Subject: Driverless parcel vehicle for campuses and housing estates

Hello,

We deliver parcels on closed campuses, and the last kilometre costs us most. We need a driverless electric delivery vehicle with 22 parcel lockers that people open with a code. We want 100 a year.

It carries 150 kg at 15 km/h. At least seven lockers must take a box of 340 x 220 x 180 mm, and the others a packet of 340 x 220 x 75 mm. Seated users must reach every door, so doors belong between 500 and 1,300 mm above the ground. A shut door must stand a 300 N push or pull.

A van moves the vehicles between sites. It limits them to 1.9 m long and 1.8 m high, and its tail lift to 500 kg, loaded. Our gates limit the width to 950 mm. Paths have 12% ramps up to 40 m long and 100 mm humps, and the vehicle must turn round within 5 m. A day is 25 km and six hours on duty, in rain, from -10 to 40 °C. Our chargers give 48 V and 15 A.

Anyone beside it must be able to stop it by hand, and it must then stand within 3 m from full speed. It must also stop when it touches somebody. A damaged locker may keep a vehicle off the road for half an hour at most.

Our software partner has fixed the lidar: 103 mm across, 72 mm high, one M6 screw and two 4 mm dowels in its foot. It needs a free view all round, 15 degrees up and down.

We can pay 20,000 euros a vehicle, and 40,000 once for tooling. The maker is a small vehicle-body shop with eight fitters, who also do the final assembly.

Please send us a proposal.

Regards,
Head of Fleet

## Design

## What the paths and the van ask

I allow 285 kg empty, so 435 kg loaded.

- **Ramp:** 435 x 9.81 x (0.119 slope + 0.02 rolling) = 593 N, or 132 N·m on wheels of 223 mm radius. Starting at 0.5 m/s² adds 49, so 181 N·m.
- **Bump:** a wheel carries 1,070 N loaded. I design each corner for 4 kN.
- **Lockers:** with their load they weigh about 200 kg, so 1 g sideways is 1,960 N.
- **Energy:** 100 N over 25 km at 70% efficiency takes 1.0 kWh, and 200 W of electronics for six hours 1.2 kWh.

## Four choices that set the layout

| Question | Chosen | Rejected |
|---|---|---|
| Lockers | One block that rolls out to the left | Lockers built into the frame: a bent post would hold up the vehicle for longer than half an hour |
| Turning | Steered front wheels | Skid steering: it drags the tyres with 0.8 x 4,270 N x 0.405 m = 1,380 N·m; steering needs about 60 |
| Drive | One motor on a geared rear axle | Two gearless hub motors: each must give 90 N·m from rest and needs its own parking brake. Through 18:1 one motor gives 10 |
| Shells | Vacuum-formed ABS and ASA | Injection moulding: tools for shells over a metre high would use up the 40,000 euros |

The battery lies low between the axles, under the lockers. Computer and steering electronics stand in a front tower, power parts in a rear one.

## Twenty-two doors within reach

Each side has three columns, with seven small and four large doors. They lie from 605 to 1,172 mm above the ground. The latch narrows the way in, so I count the width beside its screw heads: 251 mm. The openings are 88 and 202 mm high, and the lockers 385 mm deep.

One 5 mm stainless rod hinges a whole column. A code typed on the rear screen, or on the keypad that each side has, releases one latch. Latches stay locked without power. Each door presses a sponge seal on a welded frame whose rails form sills, so rain drains in front of them.

The block runs on eight lower rollers under four upper guide rollers. Two coded M8 bolts and a pawl hold it; at 1 g sideways each bolt takes 980 N. A blind-mate plug parts by itself.

## A frame of two tube sizes

The frame is 40 x 40 x 2 steel tube, the towers 25 x 25 x 2. The cross member over the front dampers settles the larger size. The dampers lean inward, so their 4 kN act 162 mm from the side rail: 648 N·m, about 205 MPa at the vent hole, against 235. That is a static sum; fatigue at the hole's edge and the damper tabs' welds is still to be calculated. A 30 mm tube of the same wall would see over 300 MPa.

## Wheels, springs and steering

The arch stands only 30 mm above the tyre, so travel is about 20 mm each way. The springs' second rate is 70 N/mm, and 150 kg sinks the body by 5 to 6 mm. In front, equal wishbones carry each wheel. At the rear, two trailing arms in voided rubber bushes locate the axle. The front spindle, 25 mm thick, sees 4 kN x 42 mm = 168 N·m, or 110 MPa against 345. Side forces in bends and the notch of the 0.4 mm radius there come on top, and must be worked out before release.

The wheels steer 25 degrees in and 34 out. I allow 60 N·m for both kingpins at standstill. Straight ahead the lever is 110 mm: 545 N on the rack, 8 N·m on the pinion, at its 15 mm pitch radius. At full lock one lever shrinks to 44 mm, and the pinion needs 14 N·m. The gear motor gives 12 rated and 30 peak, so it holds full lock at standstill only briefly.

## Driving and stopping

The axle gives 80 N·m rated at 178 rpm, or 15 km/h, and 220 for a minute at lower speed. Rated torque climbs about 6.5% without end; the 12% ramp uses the peak, at up to 10 km/h to spare the drive's 50 A fuse.

An electro-hydraulic actuator brakes all four wheels. At 0.4 g the vehicle stops in 4.17² / (2 x 3.92) = 2.2 m. A 16 N·m spring brake on the motor holds 288 N·m at the axle; the ramp asks 113.

Red hand plates in yellow bezels on two opposite pillars and a rubber contact edge at each end trip a safety controller. The edge has 44 mm of hollow, enough at 0.4 g for only 2 km/h, and for less once the brakes' reaction counts. At speed the sensors must prevent contact.

## A clear view for the lidar

Its beams leave 1,540 mm above the ground. The rear camera's hood is the tightest obstacle, 15.9 degrees below the horizon. Lowering the 88 mm mast by more than 12 mm would cut into the view. The lowest beam meets the ground 5.7 m from the mast, so cameras and ten ultrasonic sensors cover what is nearer.

## Materials and processes at 100 a year

| Pieces | Material | Process | What it asks of the shape |
|---|---|---|---|
| Frame, towers | S235 | Sawn, drilled, welded | Square cuts, few tube sizes |
| Tabs, webs, stays | S235 | Laser, some folded | Flat outlines |
| Knuckles with arm and bracket | S355 | Milled, turned, laser, welded | Bush seats reamed after welding |
| Hubs, carriers, trailing arms | 6061-T6 | Turned or milled | Cut from bar or plate |
| Doors, deck, skirts, bulkheads | 5052-H32 | Laser; all but the deck folded | Corner reliefs, one gauge a piece |
| Locker posts | 6063-T6 | Sawn, most drilled | Straight tube |
| Shells, roof | ABS, ASA | Vacuum-formed, trimmed | 3 degrees of draft on the sides, rounded edges |
| Shell and roof blocks | ABS | Injection moulded | Even walls; 1,200 and 800 a year repay small tools |
| Bezels, camera hoods | Resin | Printed | No tool |

The aluminium lockers serve the tail lift's limit. Axle, motor, dampers, tyres, battery, latches, screen and sensors are bought.

Plastic grows more than steel. The roof is fixed at the mast; its farthest screw is 570 mm away and moves 570 x 83e-6 x 50 K = 2.4 mm. Its 8 mm shoulder screws stand in 14 mm holes, with 3 mm each way.

## Looms, hoses and air

Looms and brake hoses follow flat rails under the deck. Roof cables climb the front tower. Below the tower floors, plugs are sealed or leads are moulded on. Heavy 48 V links end on capped studs. A fan in each tower draws filtered air through the floor; an estimated 60 m³/h keeps the nose within 10 K of the air in full sun, still to be tested.

## Building and servicing it

The frame is welded and coated first. Steering gear, front corners and rear axle follow, then battery, towers, deck and looms, then liners, shells and roof. The locker block is built aside and rolled in; wheels come last.

With the block out, a cover on four screws opens the front electronics. The rear screen door opens with a key; behind it are the switch, the fuses and a lever that frees the parking brake for pushing.

## Check against the brief

| Target | Result |
|---|---|
| 22 lockers, parcel sizes | Met: 14 small, 8 large; 251 x 88 and 251 x 202 mm clear, 385 deep |
| Opening with a code | Provided: a rear screen and two keypads; the software is still to come |
| Door heights | Met: 605 to 1,172 mm |
| 300 N on a door | To be tested, latch included; the small leaf sees 71 MPa |
| 150 kg, 15 km/h | Met by calculation: on the level 100 N x 0.223 m = 22 of 80 N·m |
| Length, width, height | Met: 1,722 x 836 (over the side cameras) x 1,588 mm with the wheels straight. At full lock the front tyres span about 990 mm, too wide for a gate, so the steering keeps within 5 degrees there. On that curve, with a radius of 0.81 / tan 5° = 9.26 m, the vehicle sweeps √(9.67² + 1.27²) - 8.85 = 0.90 m |
| 500 kg tail lift | Met by estimate: 435 kg; to be weighed |
| 12% ramp, 40 m | Met by calculation: 181 of 220 N·m, for under a minute. Creeping up at 2 km/h would take 40 / 0.56 = 72 s, so uphill the vehicle waits for people on its parking brake instead |
| 100 mm humps | Missed at worst: about 115 mm left at full bump, but only 94 under the contact edge if the nose dives fully while the tail rises. The frame must stand at least 100 - 94 = 6 mm higher on its wheels, plus what the tyres flatten under load, which neither figure counts, and a margin, both to be tested |
| Turning within 5 m | Met by calculation: 4.4 m |
| 25 km, six hours, 48 V 15 A | Met by calculation in mild weather: 2.2 of 2.9 kWh, four hours' charge if your chargers' end voltage suits the pack, which I have yet to ask. To be tested in frost, when the pack gives less and has to be warm for charging |
| Standing within 3 m | To be tested: 2.2 m on the level, plus reaction, which may last (3 - 2.2) / 4.17 = 0.19 s. Down the ramp 15 km/h would take 4.17² / (2 x 9.81 x 0.281) = 3.2 m, so the drive keeps to 10 km/h there, for 2.78² / (2 x 9.81 x 0.281) = 1.4 m plus reaction |
| Stop by hand | Met: a plate on each side, red in a yellow bezel; in the body's muted colours a stranger would overlook it |
| Stop on touch | Missed in part: the edges cover 620 mm of the width, low down at each end, and absorb only creeping speed; corners and sides rely on the sensors. Contact edges must cover these too, at heights to be tried out, and flatter along the sides: as deep as the end ones they would make 820 + 2 x 66 = 952 mm, over the gates' 950 even straight ahead, and the 5-degree curve leaves them only (950 - 903) / 2 = 23 mm a side. The vehicle creeps while anyone is within its stopping distance |
| Half-hour locker swap | To be tested with a spare block and a trolley that hooks into the deck; the trolley isn't drawn yet |
| Rain, -10 to 40 °C | To be tested |
| Lidar view | Met: 0.9 degrees to spare; the mast takes its M6 screw and both dowels |
| 20,000 and 40,000 euros | Not costed; formed shells, plain tube and the bought axle serve it, but parts, labour and tools need prices before release |
| 100 a year, eight fitters | Not shown: the hours a vehicle takes have to be added up |

Weak spots:

- The mass has outgrown my first budget of 250 kg by about 35.
- Travel is short, so the ride over kerbs is hard. What a 100 mm hump puts on a corner at speed must be set against the 4 kN, and the speed over humps limited to match. At full lock and bump the tyre passes about 12 mm from its liner, which therefore needs steel stays.
- If the 48 V supply fails at speed, the parking brake closes and locks the rear wheels. A reserve supply, its size to be worked out, must feed the brake actuator and keep the parking brake open until the vehicle stands.
- An open door has no stay; its face meets the post at 110 degrees. Wind or a slope can swing it at a user, so it needs one.

The model that follows doesn't have the reserve supply, the contact edges for corners and sides, the higher frame or the door stays yet. We can't release it before all four are in.

design.py (build123d, millimetres) builds the pieces and their assembly, and ends with product, the parts list, where each made piece names the folder of its shop programs. Its other words: bodies: what moves as one, the first standing still; joins: how the copies of a body hold; joints: a tree, each at 0 in the pose drawn; stops: copies that meet at the end of a range; loops: pins that close a linkage; couples: gears, screws, belts and cables; rolls: how it runs on the floor; springs: their two ends; cables: drawn only; order: each copy with the way it comes from, and how far; show: about six seconds of the product at work; along: threaded on before the wire is fixed; carries: the load of its use; yearly: how many are made in a year; spec: the ratings, loads, sizes and flows of such a product; drives: what moves each axis; tools: tool points with their payload; unit: two parts of one bought reducer or screw; harnesses: wires and cables with their ends, holds and runs, cut to length. Part 1 of 7:

FILE: design.py
"""Driverless delivery vehicle with 22 parcel lockers. The nose points to -x; the left side is -y."""
import functools
import math
from collections import namedtuple

from build123d import *


# Axles
AXLE_X, WHEEL_Y = 405, 350
TYRE_D, TYRE_W, RIM_D = 446, 120, 254  # 120/80-10
AXLE_Z = TYRE_D / 2

# Skin. Both shells are drawn at the +x end; a row is (z, nose, reach of the corner, radius of the corner).
HALF_W, SEAM_X, SILL_Z, EAVE_Z = 410, 519, 212, 1268
WALL, DRAFT, BOND, BED, TAPE_T, BLEND = 3, 3, 0.18, 2, 1.1, 12
NOSE, CORNER_X, CORNER_R = 798, 765, 125
ARCH_Z, ARCH_R = 230, 246
TOWER_ROWS = [(520, NOSE, CORNER_X, CORNER_R), (770, 795, CORNER_X, CORNER_R), (1020, 787, CORNER_X, CORNER_R), (1280, 774, CORNER_X, CORNER_R)]
BODY_PLAN, FRONT_BUMPER, REAR_BUMPER, REAR_STEP = (NOSE, CORNER_X, CORNER_R), (810, 787, 80), (814, 788, 80), (805, 772, 116)
FRONT_ROWS = [(186, 794, 771, 80), (SILL_Z, *FRONT_BUMPER), (284, *FRONT_BUMPER), (322, 801, 771, 113), (352, *BODY_PLAN), TOWER_ROWS[0]]
REAR_ROWS = [(186, 798, 772, 80), (SILL_Z, *REAR_BUMPER), (268, *REAR_BUMPER), (310, *REAR_STEP), (374, *REAR_STEP), (390, *BODY_PLAN), TOWER_ROWS[0]]
WINDOW_X, WINDOW_Z, WINDOW_LAP = 670, 632, 14
LAMP_Z, LAMP_END, LAMP_POD, LAMP_Y = (414, 464, 488), 638, 716, 190
SLOT_X, SLOT_Z = 664, (236, 264)
STRIP_X, STRIP_Z, STRIP_T = 708, 394, 10
HATCH_X, HATCH_W, HATCH_Z, SCOOP, GASKET = 750, 600, (648, 1124), 75, 2
SCREEN_W, SCREEN_Z, SCREEN_DEPTH = 480, (770, 1070), (12, 48)
TERMINAL, STOP_BEZEL, PILLAR_Z = (98, 288), (104, 92), 1066
TERMINAL_DEPTH, BUTTON_D, BUTTON_L, BUTTON_H, PLUNGER_D = 22, 19, 30, 4.5, 14
PILLAR_X = {True: 590, False: 618}  # front, rear
SEAT_SINK, SEAT_TURN = 1.5, 1.5  # the rear bezels reach into the corner, so each lies on a flat of its own
TAIL_Z, TAIL_SEAM, TAIL_ANGLE = (562, 860, 1230), 710, 39
# Roof rows: (z, inset from the eave, further setback of the nose, share of the wall inward, share of it downward).
ROOF_ROWS = [(1260, -1, 0, 1, 0), (1286, 1, 0, 0.96, 0.54), (1293, 10, 0, 0.37, 0.96), (1302, 22, 60, 0.34, 0.96), (1312, 42, 190, 0.22, 0.99), (1317, 57, 290, 0.12, 1)]
ROOF_NOSE, ROOF_TAIL = (770, 760, 128), TOWER_ROWS[-1][1:]  # flush with the window, and with the rear shell
ROOF_EDGE, ROOF_SEAL, ROOF_SEAL_H, ROOF_Z = EAVE_Z + 5, (0.3, 12.3), 8, ROOF_ROWS[-1][0]  # the seal's insets from the eave, and its free height
# The pod has four flat facets under a vault. Pairs are (along, across): half its foot, the facets' slopes, the vault's radii beside the mast's flat.
POD_Z, POD_FOOT, POD_SLOPE, POD_VAULT, POD_FLAT, POD_RIDGE, POD_EDGE = 1429, (316, 343), (40, 54), (3500, 485), 78, 9, 6
HOOD_W, HOOD_RISE, HOOD_L, NOSE_HOOD_L, HOOD_BED, CAMERA_Z = (40, 56), 22, 56, 46, 1.5, (1285, 1297)  # the cameras' heights at the nose, and elsewhere
MAST_D, MAST_H, LIDAR_D, LIDAR_H, LIDAR_SEAT, SHADE_D = 150, 88, 103, 72, 74, 240
PLATE_W, PLATE_H, PLATE_X, PLATE_Z = 300, 100, 810, 362
EYE_Y, EYE_Z, EYE_D, EYE_LEDS, FACE_X, MATRIX_Z, STEREO_Z = 134, 1100, 134, 24, 750, 943, 805
EYE_X, EYE_SPLAY, EYE_RAKE = 764, 3.4, 2.5  # each ring lies right behind the window, on a facet that follows its curve
PORT_D, PORT_X, PORT_T = 140, 784, 3  # the stereo camera's clear port in the window
COVER_D, DISH_D, TONGUE_W, TONGUE_END = 280, 228, 72, -74

# Frame
TUBE, TOWER_TUBE, TUBE_WALL = 40, 25, 2
RAIL_Y, RAIL_Z, SIDE_RAIL_Y, DECK_Z = 100, 155, 345, 530
TOWER_X, BAY_X, BUMPER_X, BAR_L = 540, 170, 775, 620
ROOF_RAIL_Y, ROOF_RAIL_TOP, SENSOR_BOW_X = 390, 1265, 90
TAB_T, TAB_REACH = 5, 18
SHEET, THIN, PILOT, PASS = 2, 1.5, 3.3, 4.8  # panels; holes for 4.2 tapping screws
LINER_R, LINER_Y = 258, (274, 394)
SHELL_SCREW_Z, ROOF_SCREW_X, HEADER_SCREW_X = (570, 870, 1230), (-415, -140, 140, 415), (-490, -280, 0, 280, 490)
ROOF_FLOAT = 14  # holes round the roof's shoulder screws of 8: it is fixed at the mast only, and grows 2.4 at the farthest screw
RAIL_TOP, CROSS_Z = RAIL_Z + TUBE / 2, DECK_Z - TUBE / 2
PANEL_X = TOWER_X - TOWER_TUBE / 2

# Suspension, steering and drive
KINGPIN_Y, CARRIER_Y, CARRIER_W, LUG = 285, 253, 44, (41, 55)
WISHBONE_Y, WISHBONE_W, FORK_W, EYE_L = RAIL_Y + TUBE / 2 + TAB_REACH, 112, 46.6, 16.7
PIVOT_RISE = AXLE_Z - RAIL_Z
WISHBONE_L = CARRIER_Y - WISHBONE_Y
DAMPER_L, STROKE, SEAT, DAMPER_EYE = 190, 20, 32, 24
TAB_GAP, SHORT_GAP, PIVOT_TUBE = WISHBONE_W / 2 + 1.3, DAMPER_EYE / 2 + 0.1, (10.2, 15)  # tabs are welded with a spacer bolted between them
DAMPER_Z = DECK_Z - TUBE - TAB_REACH
DAMPER_LEAN = math.degrees(math.acos((DAMPER_Z - AXLE_Z - PIVOT_RISE) / DAMPER_L))
DAMPER_Y = CARRIER_Y - DAMPER_L * math.sin(math.radians(DAMPER_LEAN))
KNUCKLE, STEERING_ARM, ARM_T = 30, 110, 10
RACK_D, RACK_TRAVEL, MODULE, PINION_TEETH, RACK_PITCH_LINE = 20, 50, 1.5, 20, 6.5  # the wheels steer 25 degrees in and 34 out
RACK_X, RACK_Z = STEERING_ARM - AXLE_X, AXLE_Z + ARM_T / 2
PINION_R = MODULE * PINION_TEETH / 2
PINION_X = RACK_X - RACK_PITCH_LINE - PINION_R
BALL_Z, GEARBOX_W, GEARBOX_Z = RACK_Z + 9, 80, (RAIL_TOP + 5, 260)
ARM_TAB_REACH, ARM_BUSH_D, ARM_BUSH_LIP, AXLE_ROLL, AXLE_YAW = 42, 50, 2, 1.8, 0.7  # the axle rolls on the rubber: one wheel stands 22 over the other
SWING_X, SWING_Y, SWING_W, AXLE_TUBE = BAY_X + TUBE / 2 + ARM_TAB_REACH, 220, 22, 45
ARM_GAP = SWING_W / 2 + ARM_BUSH_LIP
BOLT_CIRCLE, HUB_FACE = 100, 2  # four M10 on a circle of 100

# Locker block
POST_W, POST_D, COLUMN, ROW, DOOR_GAP = 25, 100, 332, 114, 2
FLOOR_Z, PAN_LIP = 604, 20
DOOR_WASHER, ROW_GAP = 1, 3.5  # between two doors lie a washer, a shelf's ear and the end play
CEILING_Z, LOCKER_L = FLOOR_Z + 5 * ROW, 3 * COLUMN + POST_W
DOOR_W, DOOR_D, DOOR_T, HINGE = COLUMN - POST_W - 2 * DOOR_GAP, 16, 2, (9, 8)
OUTER_DOORS, MIDDLE_DOORS = ((4, 1), (3, 1), (2, 1), (0, 2)), ((4, 1), (2, 2), (0, 2))  # lowest row, rows
COLUMNS = ((-COLUMN, OUTER_DOORS), (0, MIDDLE_DOORS), (COLUMN, OUTER_DOORS))
LATCH_Y, LATCH_T, LATCH_THROW, DOOR_SWING = 24, 29, 8, 110.5  # an open door lies against its post
ROLLER_X, ROLLER_Y, ROLLER_D = 490, 382, 40
ROLLER_Z = (DECK_Z + 2 * SHEET + ROLLER_D / 2, CEILING_Z + PAN_LIP + 2 + ROLLER_D / 2)
DRAWER_W, DRAWER_Z, DRAWER_TRAVEL = 286, 548, 135


def outline(plane, points):
    """A closed sketch through corners (u, v) or (u, v, radius)."""
    with BuildSketch(plane) as sketch:
        Polygon(*[p[:2] for p in points], align=None)
        for u, v, *radius in points:
            if radius:
                fillet(sketch.vertices().sort_by_distance((u, v, 0))[0], radius[0])
    return sketch.sketch


def across(axis, at):
    """The sketch plane square to an axis: (y, z) for "x", (x, z) for "y", (x, y) for "z"."""
    return {"x": Plane.YZ.offset(at), "y": Plane.XZ.offset(-at), "z": Plane.XY.offset(at)}[axis]


def prism(axis, start, end, points, mode=Mode.ADD):
    """Feature: an outline extruded along an axis."""
    extrude(outline(across(axis, start), points), end - start, dir=[axis == a for a in "xyz"], mode=mode)


def oblong(u, v, width, height, radius=0):
    """The corners of a rectangle about (u, v)."""
    return [(u + a * width / 2, v + b * height / 2, *([radius] if radius else [])) for a, b in ((-1, -1), (1, -1), (1, 1), (-1, 1))]


def block(x, y, z, mode=Mode.ADD):
    """Feature: a box between pairs of limits; a single number is a width about the middle."""
    spans = [sorted(s) if isinstance(s, tuple) else (-s / 2, s / 2) for s in (x, y, z)]
    with Locations(tuple(low for low, _ in spans)):
        Box(*(high - low for low, high in spans), align=Align.MIN, mode=mode)


def rod(axis, start, end, d, centres=((0, 0),), mode=Mode.ADD):
    """Feature: cylinders along an axis."""
    with BuildSketch(across(axis, start)) as circles:
        with Locations(*centres):
            Circle(d / 2)
    extrude(circles.sketch, end - start, dir=[axis == a for a in "xyz"], mode=mode)


def bore(axis, start, end, d, centres=((0, 0),)):
    """Feature: holes along an axis."""
    rod(axis, start, end, d, centres, Mode.SUBTRACT)


def turned(profile, mode=Mode.ADD):
    """Feature: a profile (radius, z) revolved about z."""
    revolve(outline(Plane.XZ, profile), Axis.Z, mode=mode)


def hexagon(flats, start, end, mode=Mode.ADD):
    """Feature: a hexagon along z."""
    with BuildSketch(Plane.XY.offset(start)) as sketch:
        RegularPolygon(flats / 2, 6, major_radius=False)
    extrude(sketch.sketch, end - start, mode=mode)


def fold(axis, start, end, t, path, radius=None):
    """Feature: bent sheet, drawn along an axis. The path is one face; the metal lies to its left."""
    radius, points = radius or t, [Vector(*p) for p in path]
    ways = [(b - a).normalized() for a, b in zip(points, points[1:])]
    near, far = [], []
    for p, a, b in zip(points, ways[:1] + ways, ways + ways[-1:]):
        q, turn = p + Vector(-a.Y - b.Y, a.X + b.X) * (t / (1 + a.dot(b))), a.cross(b).Z
        radii = ([], []) if abs(turn) < 1e-9 else ([radius + t], [radius]) if turn > 0 else ([radius], [radius + t])
        near.append((p.X, p.Y, *radii[0]))
        far.append((q.X, q.Y, *radii[1]))
    prism(axis, start, end, near + far[::-1])


def tray(width, height, depth, t):
    """Feature: a sheet on z = 0 with four flanges folded up, and relieved corners."""
    back = 2 * t + 0.5
    fold("y", back - height / 2, height / 2 - back, t, [(-width / 2, depth), (-width / 2, 0), (width / 2, 0), (width / 2, depth)])
    fold("x", back - width / 2, width / 2 - back, t, [(-height / 2, depth), (-height / 2, 0), (height / 2, 0), (height / 2, depth)])


Holes = namedtuple("Holes", "axis start end d centres kind", defaults=(((0, 0),), "drill"))
PITCH = {3: 0.5, 4: 0.7, 5: 0.8, 6: 1, 8: 1.25, 10: 1.5, 12: 1.75, 16: 2, 25: 1.5}


def drilled(holes):
    """Feature: holes of the kinds "drill", "ream", "tap" and "blind tap", whose core runs three pitches on."""
    for axis, start, end, d, centres, kind in holes:
        bore(axis, start, end, d, centres)
        if kind == "blind tap":
            bore(axis, start, end + math.copysign(3 * PITCH[d], end - start), d - PITCH[d], centres)


def polar(radius, angle):
    return radius * math.cos(math.radians(angle)), radius * math.sin(math.radians(angle))


def circle_of(d, count, start=0):
    return [polar(d / 2, start + 360 * k / count) for k in range(count)]


def at(point, z="+z", x=None):
    """A place whose z points along a named axis."""
    way = lambda name: [int(name[0] + "1") * (name[1] == a) for a in "xyz"]
    return Location(Plane(point, way(x or ("+y" if z[1] == "x" else "+x")), way(z)))


def toward(sign, axis):
    return ("+" if sign > 0 else "-") + axis


# ---- Standard parts

# By the shoulder's diameter: thread and its length, neck and its length, head and its height, key and its depth.
SHOULDER_SCREWS = {8: (6, 11, 4.58, 2.6, 13, 5.5, 4, 3.3), 10: (8, 13, 6.25, 2.8, 16, 7, 5, 4.2), 12: (10, 16, 7.91, 3, 18, 8, 6, 4.9)}
KINGPIN_L, OUTER_PIVOT_L, PIN_PLAY = 110, 80, 0.04
CLINCH_HOLE, RIVET_HOLE = 6.4, 4.1


@functools.cache
def make_cap_screw(d, length):
    """ISO 4762."""
    head, key = {3: (5.5, 2.5), 4: (7, 3), 5: (8.5, 4), 6: (10, 5), 8: (13, 6), 10: (16, 8)}[d]
    with BuildPart() as screw:
        turned([(0, -length), (d / 2, -length), (d / 2, 0), (head / 2, 0), (head / 2, d), (0, d)])
        hexagon(key, d / 2, d, Mode.SUBTRACT)
    return screw.part


@functools.cache
def make_shoulder_screw(d, length, play=0):
    """ISO 7379; the shoulder ends on z = 0."""
    thread, tip, neck, neck_l, head, high, key, socket = SHOULDER_SCREWS[d]
    top = length + high
    with BuildPart() as screw:
        rod("z", length, top, head)
        chamfer(screw.edges().group_by(Axis.Z)[-1], 0.04 * head)
        hexagon(key, top - socket, top, Mode.SUBTRACT)
        rod("z", length - 2, length, 0.94 * d)
        rod("z", 0, length - 2, d - play)
        chamfer(screw.edges().group_by(Axis.Z)[0], 0.03 * d)
        rod("z", -neck_l, 0, neck)
        rod("z", -tip, -neck_l, thread)
        chamfer(screw.edges().group_by(Axis.Z)[0], 0.6 * PITCH[thread])
    return screw.part


def make_blind_rivet():
    """ISO 15977, 4 x 8, before it is set."""
    with BuildPart() as rivet:
        turned([(0, -8), (2, -8), (2, 0), (4.2, 0), (4.2, 0.6), (1.5, 1.7), (0, 1.7)])
    return rivet.part


def make_clinch_nut():
    """M5; the sheet's face is z = 0."""
    with BuildPart() as nut:
        turned([(2.5, -0.9), (CLINCH_HOLE / 2, -0.9), (CLINCH_HOLE / 2, 0), (4.35, 0), (4.35, 2), (2.5, 2)])
    return nut.part


@functools.cache
def make_tapping_screw(length):
    """ISO 7049, 4.2."""
    with BuildPart() as screw:
        turned([(0, -length), (0.4, -length), (2.1, 3.4 - length), (2.1, 0), (4, 0), (4, 2), (2.6, 3.5), (0, 3.5)])
        block(4, 1, (1.6, 3.5), Mode.SUBTRACT)
        block(1, 4, (1.6, 3.5), Mode.SUBTRACT)
    return screw.part


@functools.cache
def make_lock_nut(d):
    """ISO 10511."""
    flats, high = {4: (7, 3.2), 6: (10, 5.2), 8: (13, 6.8), 10: (16, 8.4), 16: (24, 14.8)}[d]
    with BuildPart() as nut:
        hexagon(flats, 0, high)
        rod("z", high, high + max(0.3 * d, 1.8), 0.92 * flats)
        bore("z", 0, 2 * high, d)
    return nut.part


def make_nut(d, flats, high):
    """ISO 4032 or ISO 4035."""
    with BuildPart() as nut:
        hexagon(flats, 0, high)
        bore("z", 0, high, d)
    return nut.part


def make_flange_nut():
    """DIN 6923 M6."""
    with BuildPart() as nut:
        hexagon(10, 0, 6)
        rod("z", 0, 1.1, 14.2)
        bore("z", 0, 6, 6)
    return nut.part


def make_wheel_bolt():
    """ISO 4017 M10 x 20."""
    with BuildPart() as bolt:
        hexagon(16, 0, 6.4)
        rod("z", -20, 0, 10)
    return bolt.part


@functools.cache
def make_ring(inside, outside, length):
    """A washer, spacer, sleeve or bearing ring on z = 0."""
    with BuildPart() as ring:
        rod("z", 0, length, outside)
        if inside:
            bore("z", 0, length, inside)
    return ring.part


@functools.cache
def make_bush(d, length):
    """Flanged composite bush, ISO 3547."""
    with BuildPart() as bush:
        rod("z", 1 - length, 0, d + 2)
        rod("z", 0, 1, d + 8)
        bore("z", -length, 1, d + 0.06)
    return bush.part


# ---- Skin


def side_y(x, inset=0):
    """The half width of a shell's side, which leans in for draft."""
    return HALF_W - (x - SEAM_X) * math.tan(math.radians(DRAFT)) - inset / math.cos(math.radians(DRAFT))


def plan_edges(z, nose, reach, radius, inset, root):
    """One end of the body seen from above: side, corner, crown, corner, side."""
    centre = Vector(reach - radius, side_y(reach - radius, radius), z)
    crown = ((nose - centre.X) ** 2 + centre.Y ** 2 - radius ** 2) / (2 * (nose - reach))
    ways = [Vector(0, 1, 0).rotate(Axis.Z, -DRAFT), (centre - Vector(nose - crown, 0, z)).normalized()]
    right = [Vector(root, side_y(root, inset), z), *(centre + w * (radius - inset) for w in (ways[0], (ways[0] + ways[1]).normalized(), ways[1]))]
    left = [Vector(p.X, -p.Y, z) for p in right[::-1]]
    return [Edge.make_line(*right[:2]), Edge.make_three_point_arc(*right[1:]), Edge.make_three_point_arc(right[3], (nose - inset, 0, z), left[0]),
            Edge.make_three_point_arc(*left[:3]), Edge.make_line(*left[2:])]


def plan(row, inset, root=SEAM_X - 20):
    edges = plan_edges(*row, inset, root)
    return Wire([*edges, Edge.make_line(edges[-1] @ 1, edges[0] @ 0)])


def lofted(rows, section):
    if rows[0][1:] == rows[-1][1:]:
        return Solid.extrude(Face(section(rows[0])), (0, 0, rows[-1][0] - rows[0][0]))
    return Solid.make_loft([section(row) for row in rows])


def hull(rows, inset=0, root=SEAM_X - 20):
    """The solid end of the body through rows."""
    return lofted(rows, lambda row: plan(row, inset, root))


def upright(low, high, inset, shape=BODY_PLAN):
    """A straight stretch of the hull."""
    return hull([(low, *shape), (high, *shape)], inset)


def flowing(rows, section, reach=7):
    """A solid through the sections of rows, straight between them and rounded at each."""
    mix = lambda a, b, share: tuple(p + (q - p) * share for p, q in zip(a, b))
    bands, start = [], rows[0]
    for before, row, after in zip(rows, rows[1:], rows[2:]):
        enter, leave = (mix(row, other, min(0.42, reach / math.dist(row[:2], other[:2]))) for other in (before, after))
        bands += [[start, enter], [enter, mix(row, mix(enter, leave, 0.5), 0.5), leave]]
        start = leave
    lofts = [lofted(band, section) for band in [*bands, [start, rows[-1]]]]
    return lofts[0].fuse(*lofts[1:], glue=True)


def on_corner(side, angle, z, inset=0):
    """A place on a shell's corner, z outward and y up; the angle counts from the nose."""
    out = Vector(1, 0, 0).rotate(Axis.Z, side * angle)
    centre = Vector(CORNER_X - CORNER_R, side * side_y(CORNER_X - CORNER_R, CORNER_R), z)
    return Location(Plane(centre + out * (CORNER_R - inset), Vector(0, 0, 1).cross(out), out))


def on_crown(y, z, shape=BODY_PLAN):
    """A place on a shell's end face, z outward and y up."""
    nose, reach, radius = shape
    crown = ((nose - reach + radius) ** 2 + side_y(reach - radius, radius) ** 2 - radius ** 2) / (2 * (nose - reach))
    out = Vector(math.sqrt(crown ** 2 - y ** 2), y, 0) / crown
    return Location(Plane(Vector(nose - crown, 0, z) + out * crown, Vector(0, 0, 1).cross(out), out))


def on_side(side, x, z):
    """A place on a shell's pillar, z outward and y up."""
    out = Vector(1, 0, 0).rotate(Axis.Z, side * (90 - DRAFT))
    return Location(Plane((x, side * side_y(x), z), Vector(0, 0, 1).cross(out), out))


def bezel_seat(front, side):
    """The place of a keypad (side -1) or a stop plate (side 1)."""
    place = on_side(side, PILLAR_X[front], PILLAR_Z)
    return place if front else place * Pos(0, 0, -SEAT_SINK) * Rot(0, -side * SEAT_TURN, 0)


def seat_flat(size, inset):
    """What is shaved off a pillar under a bezel, with a ramp above and below."""
    half = size[1] / 2 + 0.5 + 0.12 * inset
    with BuildPart() as flat:
        prism("x", -70, 70, [(-half, -inset), (half, -inset), (half + 40, 10 - inset), (-half - 40, 10 - inset)])
    return flat.part


def pierce(places, d, length=16):
    """Feature: holes through a skin, square to it."""
    with Locations(*places):
        Cylinder(d / 2, length, mode=Mode.SUBTRACT)


def dented(body, x, corners, grow, inset):
    """The body with a rounded recess. Its floor lies at x; its walls spread by grow (in y, in z) for each mm of depth."""
    middle = sum(z for _, z in corners) / len(corners)
    spread = lambda depth: [g * depth + inset * (math.hypot(1, g) - g) for g in grow]
    section = lambda depth: [(y + math.copysign(spread(depth)[0], y), z + math.copysign(spread(depth)[1], z - middle)) for y, z in corners]
    with BuildPart() as recess:
        loft([outline(across("x", x - inset + depth), section(depth)) for depth in (0, 70)], ruled=True)
        fillet(recess.edges().sort_by(Axis.X)[:8], BLEND - WALL + inset)
    with BuildPart() as result:
        add(body)
        add(recess.part, mode=Mode.SUBTRACT)
        bottom = body.vertices().sort_by(Axis.Z)[0].Z
        fillet([edge for edge in result.edges(Select.NEW) if edge.center().Z > bottom + 0.1], BLEND - inset)
    return result.part


@functools.cache
def end_body(front, inset=0):
    """The solid that a shell covers (inset 0) or is formed over (inset WALL)."""
    drop, root = 0.28 * inset, SEAM_X - 20 - inset
    shifted = lambda rows: [(z + (drop if z <= SILL_Z else -drop), *shape) for z, *shape in rows]
    body = flowing(shifted(FRONT_ROWS if front else REAR_ROWS), lambda row: plan(row, inset, root)) + hull(shifted(TOWER_ROWS), inset, root)
    if front:
        return dented(body, NOSE - 12, oblong(0, RUNNING_LIGHT_Z, 300, 9), (2, 0.9), inset)
    body -= [bezel_seat(False, side) * seat_flat(size, inset) for side, size in ((-1, TERMINAL), (1, STOP_BEZEL))]
    body = dented(body, HATCH_X, oblong(0, sum(HATCH_Z) / 2, HATCH_W + 6, HATCH_Z[1] - HATCH_Z[0] + 6), (1.6, SCOOP / (NOSE - HATCH_X)), inset)
    return dented(body, 790, [(-160, 150), (160, 150), (112, 294), (-112, 294)], (1, 1), inset)


WINDOW_SIDE = [(840, WINDOW_Z), (840, EAVE_Z + 30), (WINDOW_X - 34, EAVE_Z + 30), (WINDOW_X - 34, EAVE_Z + 1), (WINDOW_X, EAVE_Z + 1, 32), (WINDOW_X, WINDOW_Z + 130, 300), (WINDOW_X + 28, WINDOW_Z, 62)]
LAMP_SIDE = [(840, LAMP_Z[0]), (840, LAMP_Z[2]), (LAMP_END, LAMP_Z[2], 11), (LAMP_END, LAMP_Z[1], 11), (LAMP_POD - 4, LAMP_Z[1], 4), (LAMP_POD + 8, LAMP_Z[0], 10)]
LAMP_NOSE = [(430, LAMP_Z[0]), (430, LAMP_Z[2]), (LAMP_Y, LAMP_Z[2], 6), (LAMP_Y + 30, LAMP_Z[0], 20)]
SLOT_SIDE = [(840, SLOT_Z[0]), (840, SLOT_Z[1]), (SLOT_X, SLOT_Z[1], 4), (SLOT_X, SLOT_Z[0], 4)]
STRIP_SIDE = [(840, STRIP_Z - 0.1), (840, STRIP_Z + STRIP_T + 0.1), (STRIP_X - 4, STRIP_Z + STRIP_T + 0.1, 4), (STRIP_X - 4, STRIP_Z - 0.1, 4)]
HATCH_CLEAR = (HATCH_W - 30, HATCH_Z[1] - HATCH_Z[0] - 20)
HATCH_OPENING = oblong(0, sum(HATCH_Z) / 2, *HATCH_CLEAR, 8)
PILLAR_CUTS = {front: {side: oblong(x, PILLAR_Z, size[0] - 16, size[1] - 16, 6) for side, size in ((-1, TERMINAL), (1, STOP_BEZEL))} for front, x in PILLAR_X.items()}
SONAR_D, CHARGE_THREAD, CHARGE_D, TAIL_LEAD_D, CAMERA_D = 20, 25, 25.5, 13, 18
LEAD_BOOT = (7, 14)  # diameter and length of the moulding that seals a light strip's lead
FRONT_SONARS = [on_corner(s, 65, 544) for s in (-1, 1)]
REAR_SONARS = [on_corner(-1, 47, 438), on_crown(-138, 497), on_crown(138, 497), on_corner(1, 47, 438)]
CHARGE_AT = on_crown(-235, 346, REAR_STEP)
TAIL_LEADS = [on_corner(s, TAIL_ANGLE, TAIL_Z[0] + 70) for s in (-1, 1)]
TAIL_RED, TAIL_CLEAR = TAIL_Z[2] - TAIL_Z[1] - 20, TAIL_Z[1] - TAIL_Z[0] - 21
LENSES = {length: [on_corner(s, TAIL_ANGLE, z) * at((0, 0, 0), "+y", "-x") for s in (-1, 1)] for length, z in ((TAIL_RED, TAIL_Z[1]), (TAIL_CLEAR, TAIL_Z[1] - 1 - TAIL_CLEAR))}
# Two M3 screws hold each tail lens from inside the shell, one in each flank.
LENS_SCREW_END, LENS_SCREW_ANGLE, LENS_THREAD_L, LENS_PASS = 70, 5.5, 7, 4
LENS_HOLES = {length: [Pos(0, -CORNER_R, z) * Rot(0, 0, s * LENS_SCREW_ANGLE) * at((0, CORNER_R, 0), "+y") for s, z in ((-1, LENS_SCREW_END), (1, length - LENS_SCREW_END))] for length in LENSES}
LENS_SCREWS = [LENSES[length][k] * hole for k in (0, 1) for length in LENSES for hole in LENS_HOLES[length]]
PLATE_SCREWS, PLATE_GAP = [(y, 385) for y in (-100, 100)], 14
PLATE_HOLES = [Holes("x", NOSE, NOSE - 14, 4.5, PLATE_SCREWS)]
MAST_SCREWS, LIDAR_DOWELS, LIDAR_LEAD = oblong(0, 0, 88, 88), [(-44, 0), (44, 0)], (0, 28)
ROOF_HOLES = [Holes("z", POD_Z, POD_Z - WALL - 1, 25, [LIDAR_LEAD]), Holes("z", POD_Z, POD_Z - WALL - 1, 6.6, MAST_SCREWS)]
ROOF_CAMERAS = [Rot(0, 0, turn) * at((reach + 3, 0, CAMERA_Z[turn != 180]), "+x") for turn, reach in ((0, ROOF_TAIL[0]), (90, HALF_W), (180, ROOF_NOSE[0]), (270, HALF_W))]


def shell_blank(front):
    """Feature: a formed end shell, trimmed, with its arches and pillar windows."""
    add(end_body(front))
    add(end_body(front, WALL), mode=Mode.SUBTRACT)
    block((SEAM_X, 900), 900, (SILL_Z - 10, EAVE_Z), Mode.INTERSECT)
    bore("y", -450, 450, 2 * ARCH_R, [(AXLE_X, ARCH_Z)])
    for side, corners in PILLAR_CUTS[front].items():
        prism("y", side * 380, side * 420, corners, Mode.SUBTRACT)


def make_front_shell():
    with BuildPart() as lamps:
        for side in (-1, 1):
            prism("x", 600, 840, [(side * y, *rest) for y, *rest in LAMP_NOSE])
        prism("y", -450, 450, LAMP_SIDE, Mode.INTERSECT)
    with BuildPart() as shell:
        shell_blank(True)
        prism("y", -450, 450, WINDOW_SIDE, Mode.SUBTRACT)
        prism("y", -450, 450, SLOT_SIDE, Mode.SUBTRACT)
        add(lamps.part, mode=Mode.SUBTRACT)
        pierce(FRONT_SONARS, SONAR_D)
        drilled(PLATE_HOLES)
    return shell.part


def make_rear_shell():
    with BuildPart() as shell:
        shell_blank(False)
        prism("x", HATCH_X - 10, HATCH_X + 1, HATCH_OPENING, Mode.SUBTRACT)
        prism("y", -450, 450, STRIP_SIDE, Mode.SUBTRACT)
        pierce(REAR_SONARS, SONAR_D)
        pierce([CHARGE_AT], CHARGE_D)
        pierce(TAIL_LEADS, TAIL_LEAD_D)
        pierce(LENS_SCREWS, LENS_PASS)
    return shell.part


def window_layer(outer, inner):
    """Feature: the window's stretch of the hull between two insets."""
    add(hull(TOWER_ROWS, outer))
    add(hull(TOWER_ROWS, inner, root=SEAM_X - 30), mode=Mode.SUBTRACT)
    block((WINDOW_X - 34, 900), 900, (WINDOW_Z - WINDOW_LAP, EAVE_Z - 0.5), Mode.INTERSECT)


def make_window():
    with BuildPart() as window:
        window_layer(WALL + BED, 2 * WALL + BED)
        bore("x", FACE_X, NOSE, PORT_D, [(0, STEREO_Z)])
    return window.part


def make_port_hood():
    """Bonded behind the window. It carries the port's clear glass, and keeps the light of the face from the stereo camera.."""
    r, back = PORT_D / 2, FACE_X + 1
    profile = [(back, r - 5), (back, r - 2), (PORT_X - 18, r - 2), (PORT_X - 5, r + 10), (NOSE, r + 10), (NOSE, r), (PORT_X, r), (PORT_X, r - 5)]
    with BuildPart() as hood:
        revolve(outline(Plane.XY.offset(STEREO_Z), profile), Axis((0, 0, STEREO_Z), (1, 0, 0)))
        add(hull(TOWER_ROWS, 2 * WALL + BED + BOND), mode=Mode.INTERSECT)
    return hood.part


def make_window_bed():
    """The adhesive under a pane takes up what the formed walls stray.."""
    with BuildPart() as bed:
        window_layer(WALL, WALL + BED)
        prism("y", -450, 450, WINDOW_SIDE, Mode.SUBTRACT)
    return bed.part


def roof_plan(z, inset, setback=0):
    tail = plan_edges(z, *ROOF_TAIL, inset, SEAM_X)
    nose = [Pos(setback, 0) * Rot(0, 0, 180) * edge for edge in plan_edges(z, *ROOF_NOSE, inset, SEAM_X)]
    return Wire([*tail, Edge.make_line(tail[-1] @ 1, nose[0] @ 0), *nose, Edge.make_line(nose[-1] @ 1, tail[0] @ 0)])


def pod_vault(inset):
    """What lies under the pod's top: flat round the mast, arched across, and falling a little toward both ends."""
    top, low, radius = POD_Z - inset, ROOF_Z - 40, POD_VAULT[1] - inset
    drop, reach = polar(radius, 38)
    with BuildPart() as vault:
        with BuildSketch(across("x", POD_FLAT)) as arch:
            with BuildLine():
                for s in (-1, 1):
                    eave = (s * (POD_FLAT + reach), top - radius + drop)
                    Line((0, top), (s * POD_FLAT, top))
                    TangentArc((s * POD_FLAT, top), eave, tangent=(s, 0))
                    Polyline(eave, (eave[0], low), (0, low))
            make_face()
        revolve(arch.sketch, Axis((POD_FLAT, 0, POD_Z - POD_VAULT[0]), (0, 1, 0)), 5)
        mirror(about=Plane.YZ)
        extrude(arch.sketch, 2 * POD_FLAT, dir=(-1, 0, 0))
    return vault.part


def pod_body(inset):
    size = lambda z: [2 * (foot - (z - ROOF_Z) / math.tan(math.radians(slope)) - inset / math.sin(math.radians(slope))) for foot, slope in zip(POD_FOOT, POD_SLOPE)]
    low, high = ROOF_Z - inset - 2, POD_Z + 10
    with BuildPart() as pod:
        for k, (axis, mode) in enumerate((("y", Mode.ADD), ("x", Mode.INTERSECT))):
            prism(axis, -HALF_W, HALF_W, [(s * size(z)[k] / 2, z) for s, z in ((-1, low), (1, low), (1, high), (-1, high))], mode)
        fillet(pod.edges().group_by(Axis.Z)[1], POD_RIDGE - inset)
        add(pod_vault(inset), mode=Mode.INTERSECT)
        fillet(pod.edges(Select.NEW), POD_EDGE - inset)
    return pod.part


@functools.cache
def roof_deck(inset=0):
    """The roof without its pod, as a solid: an upright band, a crease, and a shoulder that is long and shallow at the nose."""
    return flowing([(z - down * inset, step + inward * inset, setback) for z, step, setback, inward, down in ROOF_ROWS], lambda row: roof_plan(*row), 4.5 - 0.45 * inset)


@functools.cache
def roof_body(inset=0):
    with BuildPart() as body:
        add(roof_deck(inset))
        add(pod_body(inset))
        fillet(body.edges(Select.NEW), POD_EDGE - WALL + inset)
    return body.part


def make_roof():
    with BuildPart() as roof:
        add(roof_body())
        add(roof_body(WALL), mode=Mode.SUBTRACT)
        block(1700, 900, (1200, ROOF_EDGE), Mode.SUBTRACT)
        pierce(ROOF_CAMERAS, CAMERA_D, 2 * HOOD_L)
        drilled(ROOF_HOLES)
    return roof.part


def make_roof_seal():
    """Stuck under the roof's edge, flush with it. Shells, window and headers press 2 to 3 into it."""
    ring = lambda inset: Face(roof_plan(ROOF_EDGE, inset))
    with BuildPart() as seal:
        for inset, mode in zip(ROOF_SEAL, (Mode.ADD, Mode.SUBTRACT)):
            extrude(ring(inset), ROOF_SEAL_H, dir=(0, 0, -1), mode=mode)
    return seal.part


def camera_hood(place, length, lift=HOOD_BED):
    """Sits on the roof's rim and runs out into its shoulder; z is the camera's axis."""
    foot = ROOF_EDGE + 0.5 - place.position.Z
    with BuildPart() as hood:
        half = [(HOOD_W[0] / 2, foot), (HOOD_W[1] / 2, HOOD_RISE, 4)]
        prism("z", -length, 0, half + [(-p[0], *p[1:]) for p in half[::-1]])
        prism("x", -HOOD_W[1], HOOD_W[1], [(HOOD_RISE + 1, -12), (HOOD_RISE + 1, -HOOD_L - 1), (HOOD_RISE - 9, -HOOD_L - 1)], Mode.SUBTRACT)
        add(place.inverse() * roof_deck(-lift), mode=Mode.SUBTRACT)
        bore("z", -HOOD_L, 0, 17)
    return hood.part


def hood_bed(place, length):
    """The adhesive under a hood seals the camera's hole, and takes up what the formed roof strays.."""
    with BuildPart() as bed:
        add(camera_hood(place, length, 0))
        add(place.inverse() * roof_deck(-HOOD_BED), mode=Mode.INTERSECT)
    return bed.part


def make_nose_camera_hood():
    return camera_hood(ROOF_CAMERAS[2], NOSE_HOOD_L)


def make_camera_hood():
    return camera_hood(ROOF_CAMERAS[1], HOOD_L)


def band(low, high, outer, inner, x, y=900):
    """Feature: a stretch of the shell's outline between two insets, beyond x."""
    add(upright(low, high, outer))
    add(upright(low - 1, high + 1, inner), mode=Mode.SUBTRACT)
    block((x, 900), y, (low, high), Mode.INTERSECT)


LAMP_MID, LAMP_HALF = (LAMP_Z[0] + LAMP_Z[2]) / 2, (LAMP_Z[2] - LAMP_Z[0]) / 2 + 12
LAMP_ZONE, LAMP_FOOT, LAMP_BACK = (LAMP_END - 22, (LAMP_Y - 24, 450)), WALL + BED + 2 + BOND, 24
HEADLAMP_X, HEADLAMP_Y, HEADLAMP_Z, HEADLAMP_THREAD, RUNNING_LIGHT_Z = 718, (292, 344), 440, 30, 476
LEAD_FACET, HEADLAMP_FACET = 2, 4  # of the carrier; the headlamp's is square to the way ahead


def behind(place, inset):
    """A point of the plan, at a depth under the skin."""
    return tuple((place * Pos(0, 0, -inset)).position)[:2]


LAMP_PATH = [*(behind(on_crown(LAMP_Y + y, 0), inset) for y, inset in ((-22, LAMP_FOOT), (-8, LAMP_FOOT), (4, LAMP_BACK), (80, LAMP_BACK))),
             *((HEADLAMP_X, y) for y in HEADLAMP_Y), *(behind(on_corner(1, angle, 0), LAMP_BACK) for angle in (61, 85)),
             *(behind(on_side(1, LAMP_END - x, 0), LAMP_FOOT) for x in (4, 20))]


def on_lamp_carrier(side, facet, z):
    """The middle of a facet, z outward."""
    a, b = (Vector(x, side * y, z) for x, y in LAMP_PATH[facet:facet + 2])
    return Location(Plane((a + b) / 2, b - a, (b - a).cross(Vector(0, 0, side))))


def make_front_lens():
    with BuildPart() as lens:
        band(-LAMP_HALF, LAMP_HALF, WALL + BED, WALL + BED + 2, *LAMP_ZONE)
    return lens.part


def make_lens_bed():
    x, (y, _) = LAMP_ZONE
    with BuildPart() as bed:
        band(-LAMP_HALF, LAMP_HALF, WALL, WALL + BED, *LAMP_ZONE)
        block((x + 10, 900), (y + 10, 450), 2 * LAMP_HALF - 20, Mode.SUBTRACT)
    return bed.part


def make_lamp_carrier_left():
    with BuildPart() as carrier:
        fold("z", LAMP_MID - LAMP_HALF, LAMP_MID + LAMP_HALF, THIN, LAMP_PATH)
        pierce([on_lamp_carrier(1, HEADLAMP_FACET, HEADLAMP_Z)], HEADLAMP_THREAD + 0.4)
        pierce([on_lamp_carrier(1, LEAD_FACET, RUNNING_LIGHT_Z)], LEAD_BOOT[0] + 2)
    return carrier.part


def make_lamp_carrier_right():
    with BuildPart() as carrier:
        mirror(make_lamp_carrier_left(), Plane.XZ)
    return carrier.part


def make_headlamp():
    with BuildPart() as lamp:
        turned([(0, -22), (HEADLAMP_THREAD / 2, -22), (HEADLAMP_THREAD / 2, 0), (20, 0), (20, 7), (12, 12, 8), (0, 13)])
    return lamp.part


def make_running_light():
    with BuildPart() as strip:
        path = [Vector(*point) for point in LAMP_PATH[-3:1:-1]]
        path[0], path[-1] = (end + (inner - end).normalized() * 8 for end, inner in (path[:2], path[:-3:-1]))
        fold("z", -6, 6, 5, [tuple(point)[:2] for point in path], 2 * THIN)
        with Locations(on_lamp_carrier(1, LEAD_FACET, 0)):
            Cylinder(LEAD_BOOT[0] / 2, LEAD_BOOT[1], align=(Align.CENTER, Align.CENTER, Align.MAX))
    return strip.part


def bumper_layer(outer, inner):
    """Feature: the stretch of the hull behind the bumper's slot, between two insets."""
    add(upright(SLOT_Z[0] - 12, SLOT_Z[1] + 12, outer, FRONT_BUMPER))
    add(upright(SILL_Z, 300, inner, FRONT_BUMPER), mode=Mode.SUBTRACT)
    block((SLOT_X - 6, 900), 900, (SILL_Z, 300), Mode.INTERSECT)


def make_bumper_insert():
    with BuildPart() as insert:
        bumper_layer(WALL + BED, WALL + BED + 2)
    return insert.part


def make_bumper_bed():
    with BuildPart() as bed:
        bumper_layer(WALL, WALL + BED)
        prism("y", -450, 450, SLOT_SIDE, Mode.SUBTRACT)
    return bed.part


def make_brake_light_guide():
    with BuildPart() as guide:
        band(0, STRIP_T, -1, 14, STRIP_X)
    return guide.part


def make_brake_light():
    with BuildPart() as strip:
        band(0, STRIP_T, 14.1, 17, STRIP_X + 5)
    return strip.part


TAIL_SECTION = [(-22, -1.8), (-14, -0.6), (-7, 0), (-7, 3.5), (7, 3.5), (7, 0), (14, -0.6), (22, -1.8), (21, 5), (16, 10), (8, 12), (-8, 12), (-16, 10), (-21, 5)]


TAIL_HALF, TAIL_SWEEP, TAIL_TIP = 22.5, 55, 3  # half the width of the lens's outline; radii at the heel and the tip of a pointed end


def tail_outline(length, start, end):
    """A lens seen from behind. An end is square (slope 0), or sweeps to a point (slope -1 or 1)."""
    def corner(side, z, slope, outward):
        radius = [TAIL_TIP if side * slope == outward else TAIL_SWEEP] if slope else []
        return side * TAIL_HALF, z + side * slope * TAIL_HALF, *radius
    return [corner(-1, 0, start, -1), corner(1, 0, start, -1), corner(1, length, end, 1), corner(-1, length, end, 1)]


def tail_lens(length, start, end):
    """A length of the tail lamp's profile."""
    with BuildPart() as lens:
        prism("z", -30, length + 30, TAIL_SECTION)
        prism("y", -5, 15, tail_outline(length, start, end), Mode.INTERSECT)
        pierce(LENS_HOLES[length], 3, 2 * LENS_THREAD_L)
        pierce(LENS_HOLES[length], 3 - PITCH[3], 2 * (LENS_THREAD_L + 3 * PITCH[3]))
    return lens.part


LENS_SEAM, LENS_SEAM_Z = (2.5, 6), TAIL_SEAM - TAIL_Z[0] - 20  # width, floor


def make_tail_lens_left():
    return tail_lens(TAIL_RED, 0, -1)


def make_tail_lens_right():
    return tail_lens(TAIL_RED, 0, 1)


def signal_lens(mitre):
    width, floor = LENS_SEAM
    with BuildPart() as lens:
        add(tail_lens(TAIL_CLEAR, mitre, 0))
        block(50, (floor, 15), (LENS_SEAM_Z - width / 2, LENS_SEAM_Z + width / 2), Mode.SUBTRACT)
    return lens.part


def make_signal_lens_left():
    return signal_lens(1)


def make_signal_lens_right():
    return signal_lens(-1)


TAIL_STRIP, TAIL_LEAD = (TAIL_Z[0] + 40, TAIL_Z[2] - 40), (0, TAIL_LEADS[0].position.Z)


def make_tail_light():
    with BuildPart() as strip:
        block(12, TAIL_STRIP, (0.1, 3))
        rod("z", -LEAD_BOOT[1], 0.1, LEAD_BOOT[0], [TAIL_LEAD])
    return strip.part


def make_tail_potting():
    """Injected through the shell until it stands at both ends of the groove. It fills that, the joint of the lenses and the hole round the lead.."""
    with BuildPart() as potting:
        block(14, (TAIL_STRIP[0] - 12, TAIL_STRIP[1] + 12), (-1, 3.5))
        prism("y", TAIL_Z[1] - 1, TAIL_Z[1], TAIL_SECTION)
        bore("y", TAIL_Z[0], TAIL_Z[2], 2 * CORNER_R, [(0, -CORNER_R)])
        block(12, TAIL_STRIP, (-1, 3), Mode.SUBTRACT)
        rod("z", -WALL, 0.1, TAIL_LEAD_D, [TAIL_LEAD])
        bore("z", -WALL, 0.1, LEAD_BOOT[0], [TAIL_LEAD])
    return potting.part


SCREEN_TILT = math.degrees(math.atan2(SCREEN_DEPTH[1] - SCREEN_DEPTH[0], SCREEN_Z[1] - SCREEN_Z[0]))
SCREEN_AT = at((HATCH_X + WALL - sum(SCREEN_DEPTH) / 2, 0, sum(SCREEN_Z) / 2), "+x") * Rot(-SCREEN_TILT, 0, 0)
SCREEN_CLEAR, SCREEN_DROP = (SCREEN_W - 52, SCREEN_Z[1] - SCREEN_Z[0] - 44), 4
SCREEN_OPENING = oblong(0, sum(SCREEN_Z) / 2 - SCREEN_DROP, *SCREEN_CLEAR, 6)
FACE_CAMERA_Z, FACE_NICHE, HATCH_LOCK = 1094.5, (28, 32), (205, 1096)
FACE_CAMERA_OPENING = oblong(0, FACE_CAMERA_Z, *FACE_NICHE, 5.2)
HATCH_HOLES = [Holes("x", HATCH_X + WALL, HATCH_X - 1, 19, [HATCH_LOCK])]
# Two slots in the top of the screen's recess, with a loudspeaker and a microphone right behind them: y and width
SOUND_SLOT_X, SOUND_PORTS = HATCH_X - 9, {"Screen speaker": (-150, 40), "Microphone": (75, 14)}
SOUND_SLOTS = [oblong(y, SCREEN_Z[1] - 2, width, 11, 5.2) for y, width in SOUND_PORTS.values()]
SOUND_DEPTH = 26
SOUND_AT = Pos(HATCH_X + WALL - SOUND_DEPTH, 0, SCREEN_Z[1] + 1.03 * WALL - SOUND_DEPTH / 4) * Rot(0, -math.degrees(math.atan(1 / 4)), 0)


def hatch_mould(grow=0):
    """What lies outside the screen door (grow 0), or outside its back (grow WALL)."""
    face, z, high = HATCH_X + WALL - grow, sum(SCREEN_Z) / 2, SCREEN_Z[1] - SCREEN_Z[0]
    with BuildPart() as mould:
        loft([outline(across("x", HATCH_X + WALL - d), oblong(0, z, SCREEN_W - d / 2 + 2.06 * grow, high - d / 2 + 2.06 * grow, 8 + grow)) for d in (-4, 70)], ruled=True)
        split(bisect_by=Plane(SCREEN_AT).offset(-grow))
        fillet(mould.faces().sort_by(Axis.X)[0].edges(), 3 + grow)
        block((face, face + 20), HATCH_W + 80, (HATCH_Z[0] - 40, HATCH_Z[1] + 40))
        fillet(mould.faces().filter_by(Axis.X).sort_by(Axis.X)[0].inner_wires()[0].edges(), 6 - grow)
    return mould.part


def make_screen_door():
    with BuildPart() as door:
        add(hatch_mould(WALL))
        add(hatch_mould(), mode=Mode.SUBTRACT)
        block((600, 800), HATCH_W - 1, (HATCH_Z[0] + 0.5, HATCH_Z[1] - 0.5), Mode.INTERSECT)
        for corners in (SCREEN_OPENING, FACE_CAMERA_OPENING):
            prism("x", 650, 800, corners, Mode.SUBTRACT)
        for corners in SOUND_SLOTS:
            prism("x", 650, SOUND_SLOT_X, corners, Mode.SUBTRACT)
        drilled(HATCH_HOLES)
    return door.part


def sound_unit(name):
    """Its rim is stuck on round a slot, which its waterproof membrane shuts.."""
    width = SOUND_PORTS[name][1]
    with BuildPart() as case:
        prism("z", 0.1, 13, oblong(0, 0, 39, width + 14, 4))
        prism("z", 0, 1.5, oblong(-1, 0, 30, width + 2, 3), Mode.SUBTRACT)
    return case.part


# The screen door is a skin on a metal frame, which carries the screen and swings in two forks on the tower's post.
HATCH_AXIS, HATCH_HINGE_Z, HATCH_SWING = (735, -325), (697, 1095), 90
NECK_R, NECK_W, NECK_T, NECK_EYE, NECK_FOOT, SPOKE_ANGLE = 48, 16, 10, 18, 290, 200
HINGE_PIN, HINGE_STUB_L, CHEEK_T, HATCH_STOP_R = (8, 30), 100, 2.5, 72
NECK_HOLES = [Holes("z", NECK_T / 2, -NECK_T / 2, HINGE_PIN[0] + 2, kind="ream")]
# 50 N on the open door's edge put 220 N on each stop and pin, both in double shear, and 37 MPa into the arms.
HATCH_STOP = polar(HATCH_STOP_R, SPOKE_ANGLE - HATCH_SWING - math.degrees(math.asin((NECK_W + HINGE_PIN[0]) / 2 / HATCH_STOP_R)))
SCREEN_FRAME_X, SCREEN_FRAME_Y, SCREEN_FRAME_Z, SCREEN_FLANGE = HATCH_X + GASKET - BED, (247, 265), (680, 752, 1086, 1108), 58
SCREEN_LUGS = [(y, -11) for y in (-100, 100)]  # up the screen, and behind the floor of its recess


def make_hinge_arm():
    """A swan neck that curves round the shell's flange. Its long foot stiffens the screen frame, and the spur of its spoke meets the stop."""
    foot, reach, half = SCREEN_FRAME_X - SHEET - HATCH_AXIS[0], NECK_R + NECK_W, NECK_T / 2
    with BuildPart() as arm:
        rod("z", -half, half, 2 * reach)
        bore("z", -half, half, 2 * NECK_R)
        prism("z", -half, half, [(0, 0), (foot, 0), (foot, reach), (-2 * reach, reach), polar(2 * reach, SPOKE_ANGLE)], Mode.INTERSECT)
        with Locations(Rot(0, 0, SPOKE_ANGLE)):
            Box(HATCH_STOP_R + 8, NECK_W, NECK_T, align=(Align.MIN, Align.CENTER, Align.CENTER))
        prism("z", -half, half, [(foot - NECK_W, NECK_R + 4), (foot, NECK_R + 4), (foot, NECK_FOOT), (foot - 6, NECK_FOOT, 3)])
        rod("z", -half, half, NECK_EYE)
        drilled(NECK_HOLES)
    return arm.part

def make_hinge_cheek():
    """One is welded on a stub and one under it, with the pivot's screw and the stop's through both."""
    end, side = TOWER_X + TOWER_TUBE / 2 + HINGE_STUB_L - HATCH_AXIS[0], -SIDE_RAIL_Y - HATCH_AXIS[1]
    (x, y), nose = HATCH_STOP, NECK_EYE / 2
    with BuildPart() as cheek:
        prism("z", 0, CHEEK_T, [(end - 40, side - 9, 3), (-28, side - 9, 10), (nose, -nose, 8), (nose, 20, 20), (x + nose, y + nose, 7), (x - nose - 2, y + nose, 8),
                                (end - 10, side + 9, 10), (end - 40, side + 9, 3)])
        bore("z", 0, CHEEK_T, HINGE_PIN[0] + 0.2, [(0, 0), HATCH_STOP])
    return cheek.part


def make_hinge_bush():
    with BuildPart() as bush:
        rod("z", -4.5, 0, NECK_HOLES[0].d)
        rod("z", 0, (TOWER_TUBE - NECK_T) / 2 - 0.1, 16)
        bore("z", -NECK_T, NECK_T, HINGE_PIN[0] + 0.1)
    return bush.part


def screen_frame_outline(outer, inner=0):
    """A U round the screen's recess, with a stub along the top for the upper arm; its edges are drawn in by outer and inner."""
    (near, far), (bottom, sill, lintel, top), stub = SCREEN_FRAME_Y, SCREEN_FRAME_Z, HATCH_AXIS[1] + NECK_FOOT + 4 - inner
    near, far, bottom, sill, lintel, top = near + inner, far - outer, bottom + outer, sill - inner, lintel + inner, top - inner
    return [(-far, bottom), (far, bottom), (far, top, 3), (near, top, 3), (near, sill, 8), (-near, sill, 8), (-near, lintel, 8), (stub, lintel, 3), (stub, top, 3), (-far, top, 3)]


def make_screen_frame():
    x, half, bottom, back = SCREEN_FRAME_X, SCREEN_FRAME_Y[1], SCREEN_FRAME_Z[0], 2 * SHEET + 0.5
    with BuildPart() as frame:
        fold("z", SCREEN_FRAME_Z[1] - 20, SCREEN_Z[1] - 10, SHEET, [(x - SCREEN_FLANGE, -half), (x, -half), (x, half), (x - SCREEN_FLANGE, half)])
        block((x - SHEET, x), 2 * SCREEN_FRAME_Y[0], HATCH_Z, Mode.SUBTRACT)
        prism("x", x - SHEET, x, screen_frame_outline(back))
        fold("y", back - half, half - back, SHEET, [(x - 14, bottom), (x, bottom), (x, bottom + 20)])
        bore("y", -half, half, 4.5, [tuple((Pos(GASKET, 0, 0) * SCREEN_AT * Pos(0, *lug)).position)[::2] for lug in SCREEN_LUGS])
    return frame.part


def make_screen_frame_bed():
    """It cures with the door shut on its gasket, and lets the skin grow 0.7 each way on the frame."""
    with BuildPart() as bed:
        prism("x", SCREEN_FRAME_X, SCREEN_FRAME_X + BED, screen_frame_outline(5, 1))
        block(2000, 2 * SCREEN_FRAME_Y[0] - 20, (SCREEN_FRAME_Z[0] + 25, SCREEN_FRAME_Z[1]), Mode.SUBTRACT)
    return bed.part


def foam_frame(clear, radius):
    """Lies round an opening, and is squeezed from 3 to 2.."""
    with BuildPart() as gasket:
        for more, mode in ((9, Mode.ADD), (1, Mode.SUBTRACT)):
            prism("x", 0, GASKET + 1, oblong(0, 0, *(size + 2 * more for size in clear), radius + more), mode)
    return gasket.part


def make_door_gasket():
    return foam_frame(HATCH_CLEAR, 8)


def make_screen_gasket():
    return foam_frame(SCREEN_CLEAR, 6)


EYE_POSTS = circle_of(84, 3, 90)
MATRIX_SCREWS = oblong(0, MATRIX_Z, 360, 80)
STEREO_LENSES = [(-45, STEREO_Z), (45, STEREO_Z), (0, STEREO_Z + 40)]
STEREO_X, STEREO_SCREWS = FACE_X - 37, [(-40, STEREO_Z), (40, STEREO_Z)]  # the camera's back, on a bar of the frame
MASK_HOLES = [Holes("x", FACE_X, FACE_X - 3, d, centres) for d, centres in ((4.5, MATRIX_SCREWS), (24, [(0, MATRIX_Z)]), (30, STEREO_LENSES))]
EYE_SEATS = [Pos(EYE_X, s * EYE_Y, EYE_Z) * Rot(0, 0, s * EYE_SPLAY) * Rot(0, -EYE_RAKE, 0) * at((0, 0, 0), "+x") for s in (-1, 1)]
EYE_HOLES, EYE_HOLE_D, BROW_Z = [seat * Pos(*point) for seat in EYE_SEATS for point in circle_of(EYE_D, EYE_LEDS)], 8, MATRIX_Z + 60


def mask_body(inset=0):
    """The solid behind the window: a flat for text and camera, and over it a raised facet for each eye."""
    x, ramp = FACE_X - inset, 0.5 * inset
    with BuildPart() as body:
        add(hull(TOWER_ROWS, 2 * WALL + BED + TAPE_T + inset, root=600 - inset))
        prism("y", -450, 450, [(x + 50, BROW_Z + 40 + ramp), (x, BROW_Z + ramp, 2 + inset), (x, 700 - 0.3 * inset), (x + 50, 620 - 0.3 * inset)], Mode.SUBTRACT)
        for seat in EYE_SEATS:
            with Locations(seat):
                block(1200, (BROW_Z - EYE_Z - 20, 300), (-inset, 60), Mode.SUBTRACT)
    return body.part


def make_face_mask():
    with BuildPart() as mask:
        add(mask_body())
        add(mask_body(2), mode=Mode.SUBTRACT)
        block((WINDOW_X - 24, 900), 900, (WINDOW_Z - WINDOW_LAP, EAVE_Z - 2), Mode.INTERSECT)
        drilled(MASK_HOLES)
        pierce(EYE_HOLES, EYE_HOLE_D)
    return mask.part
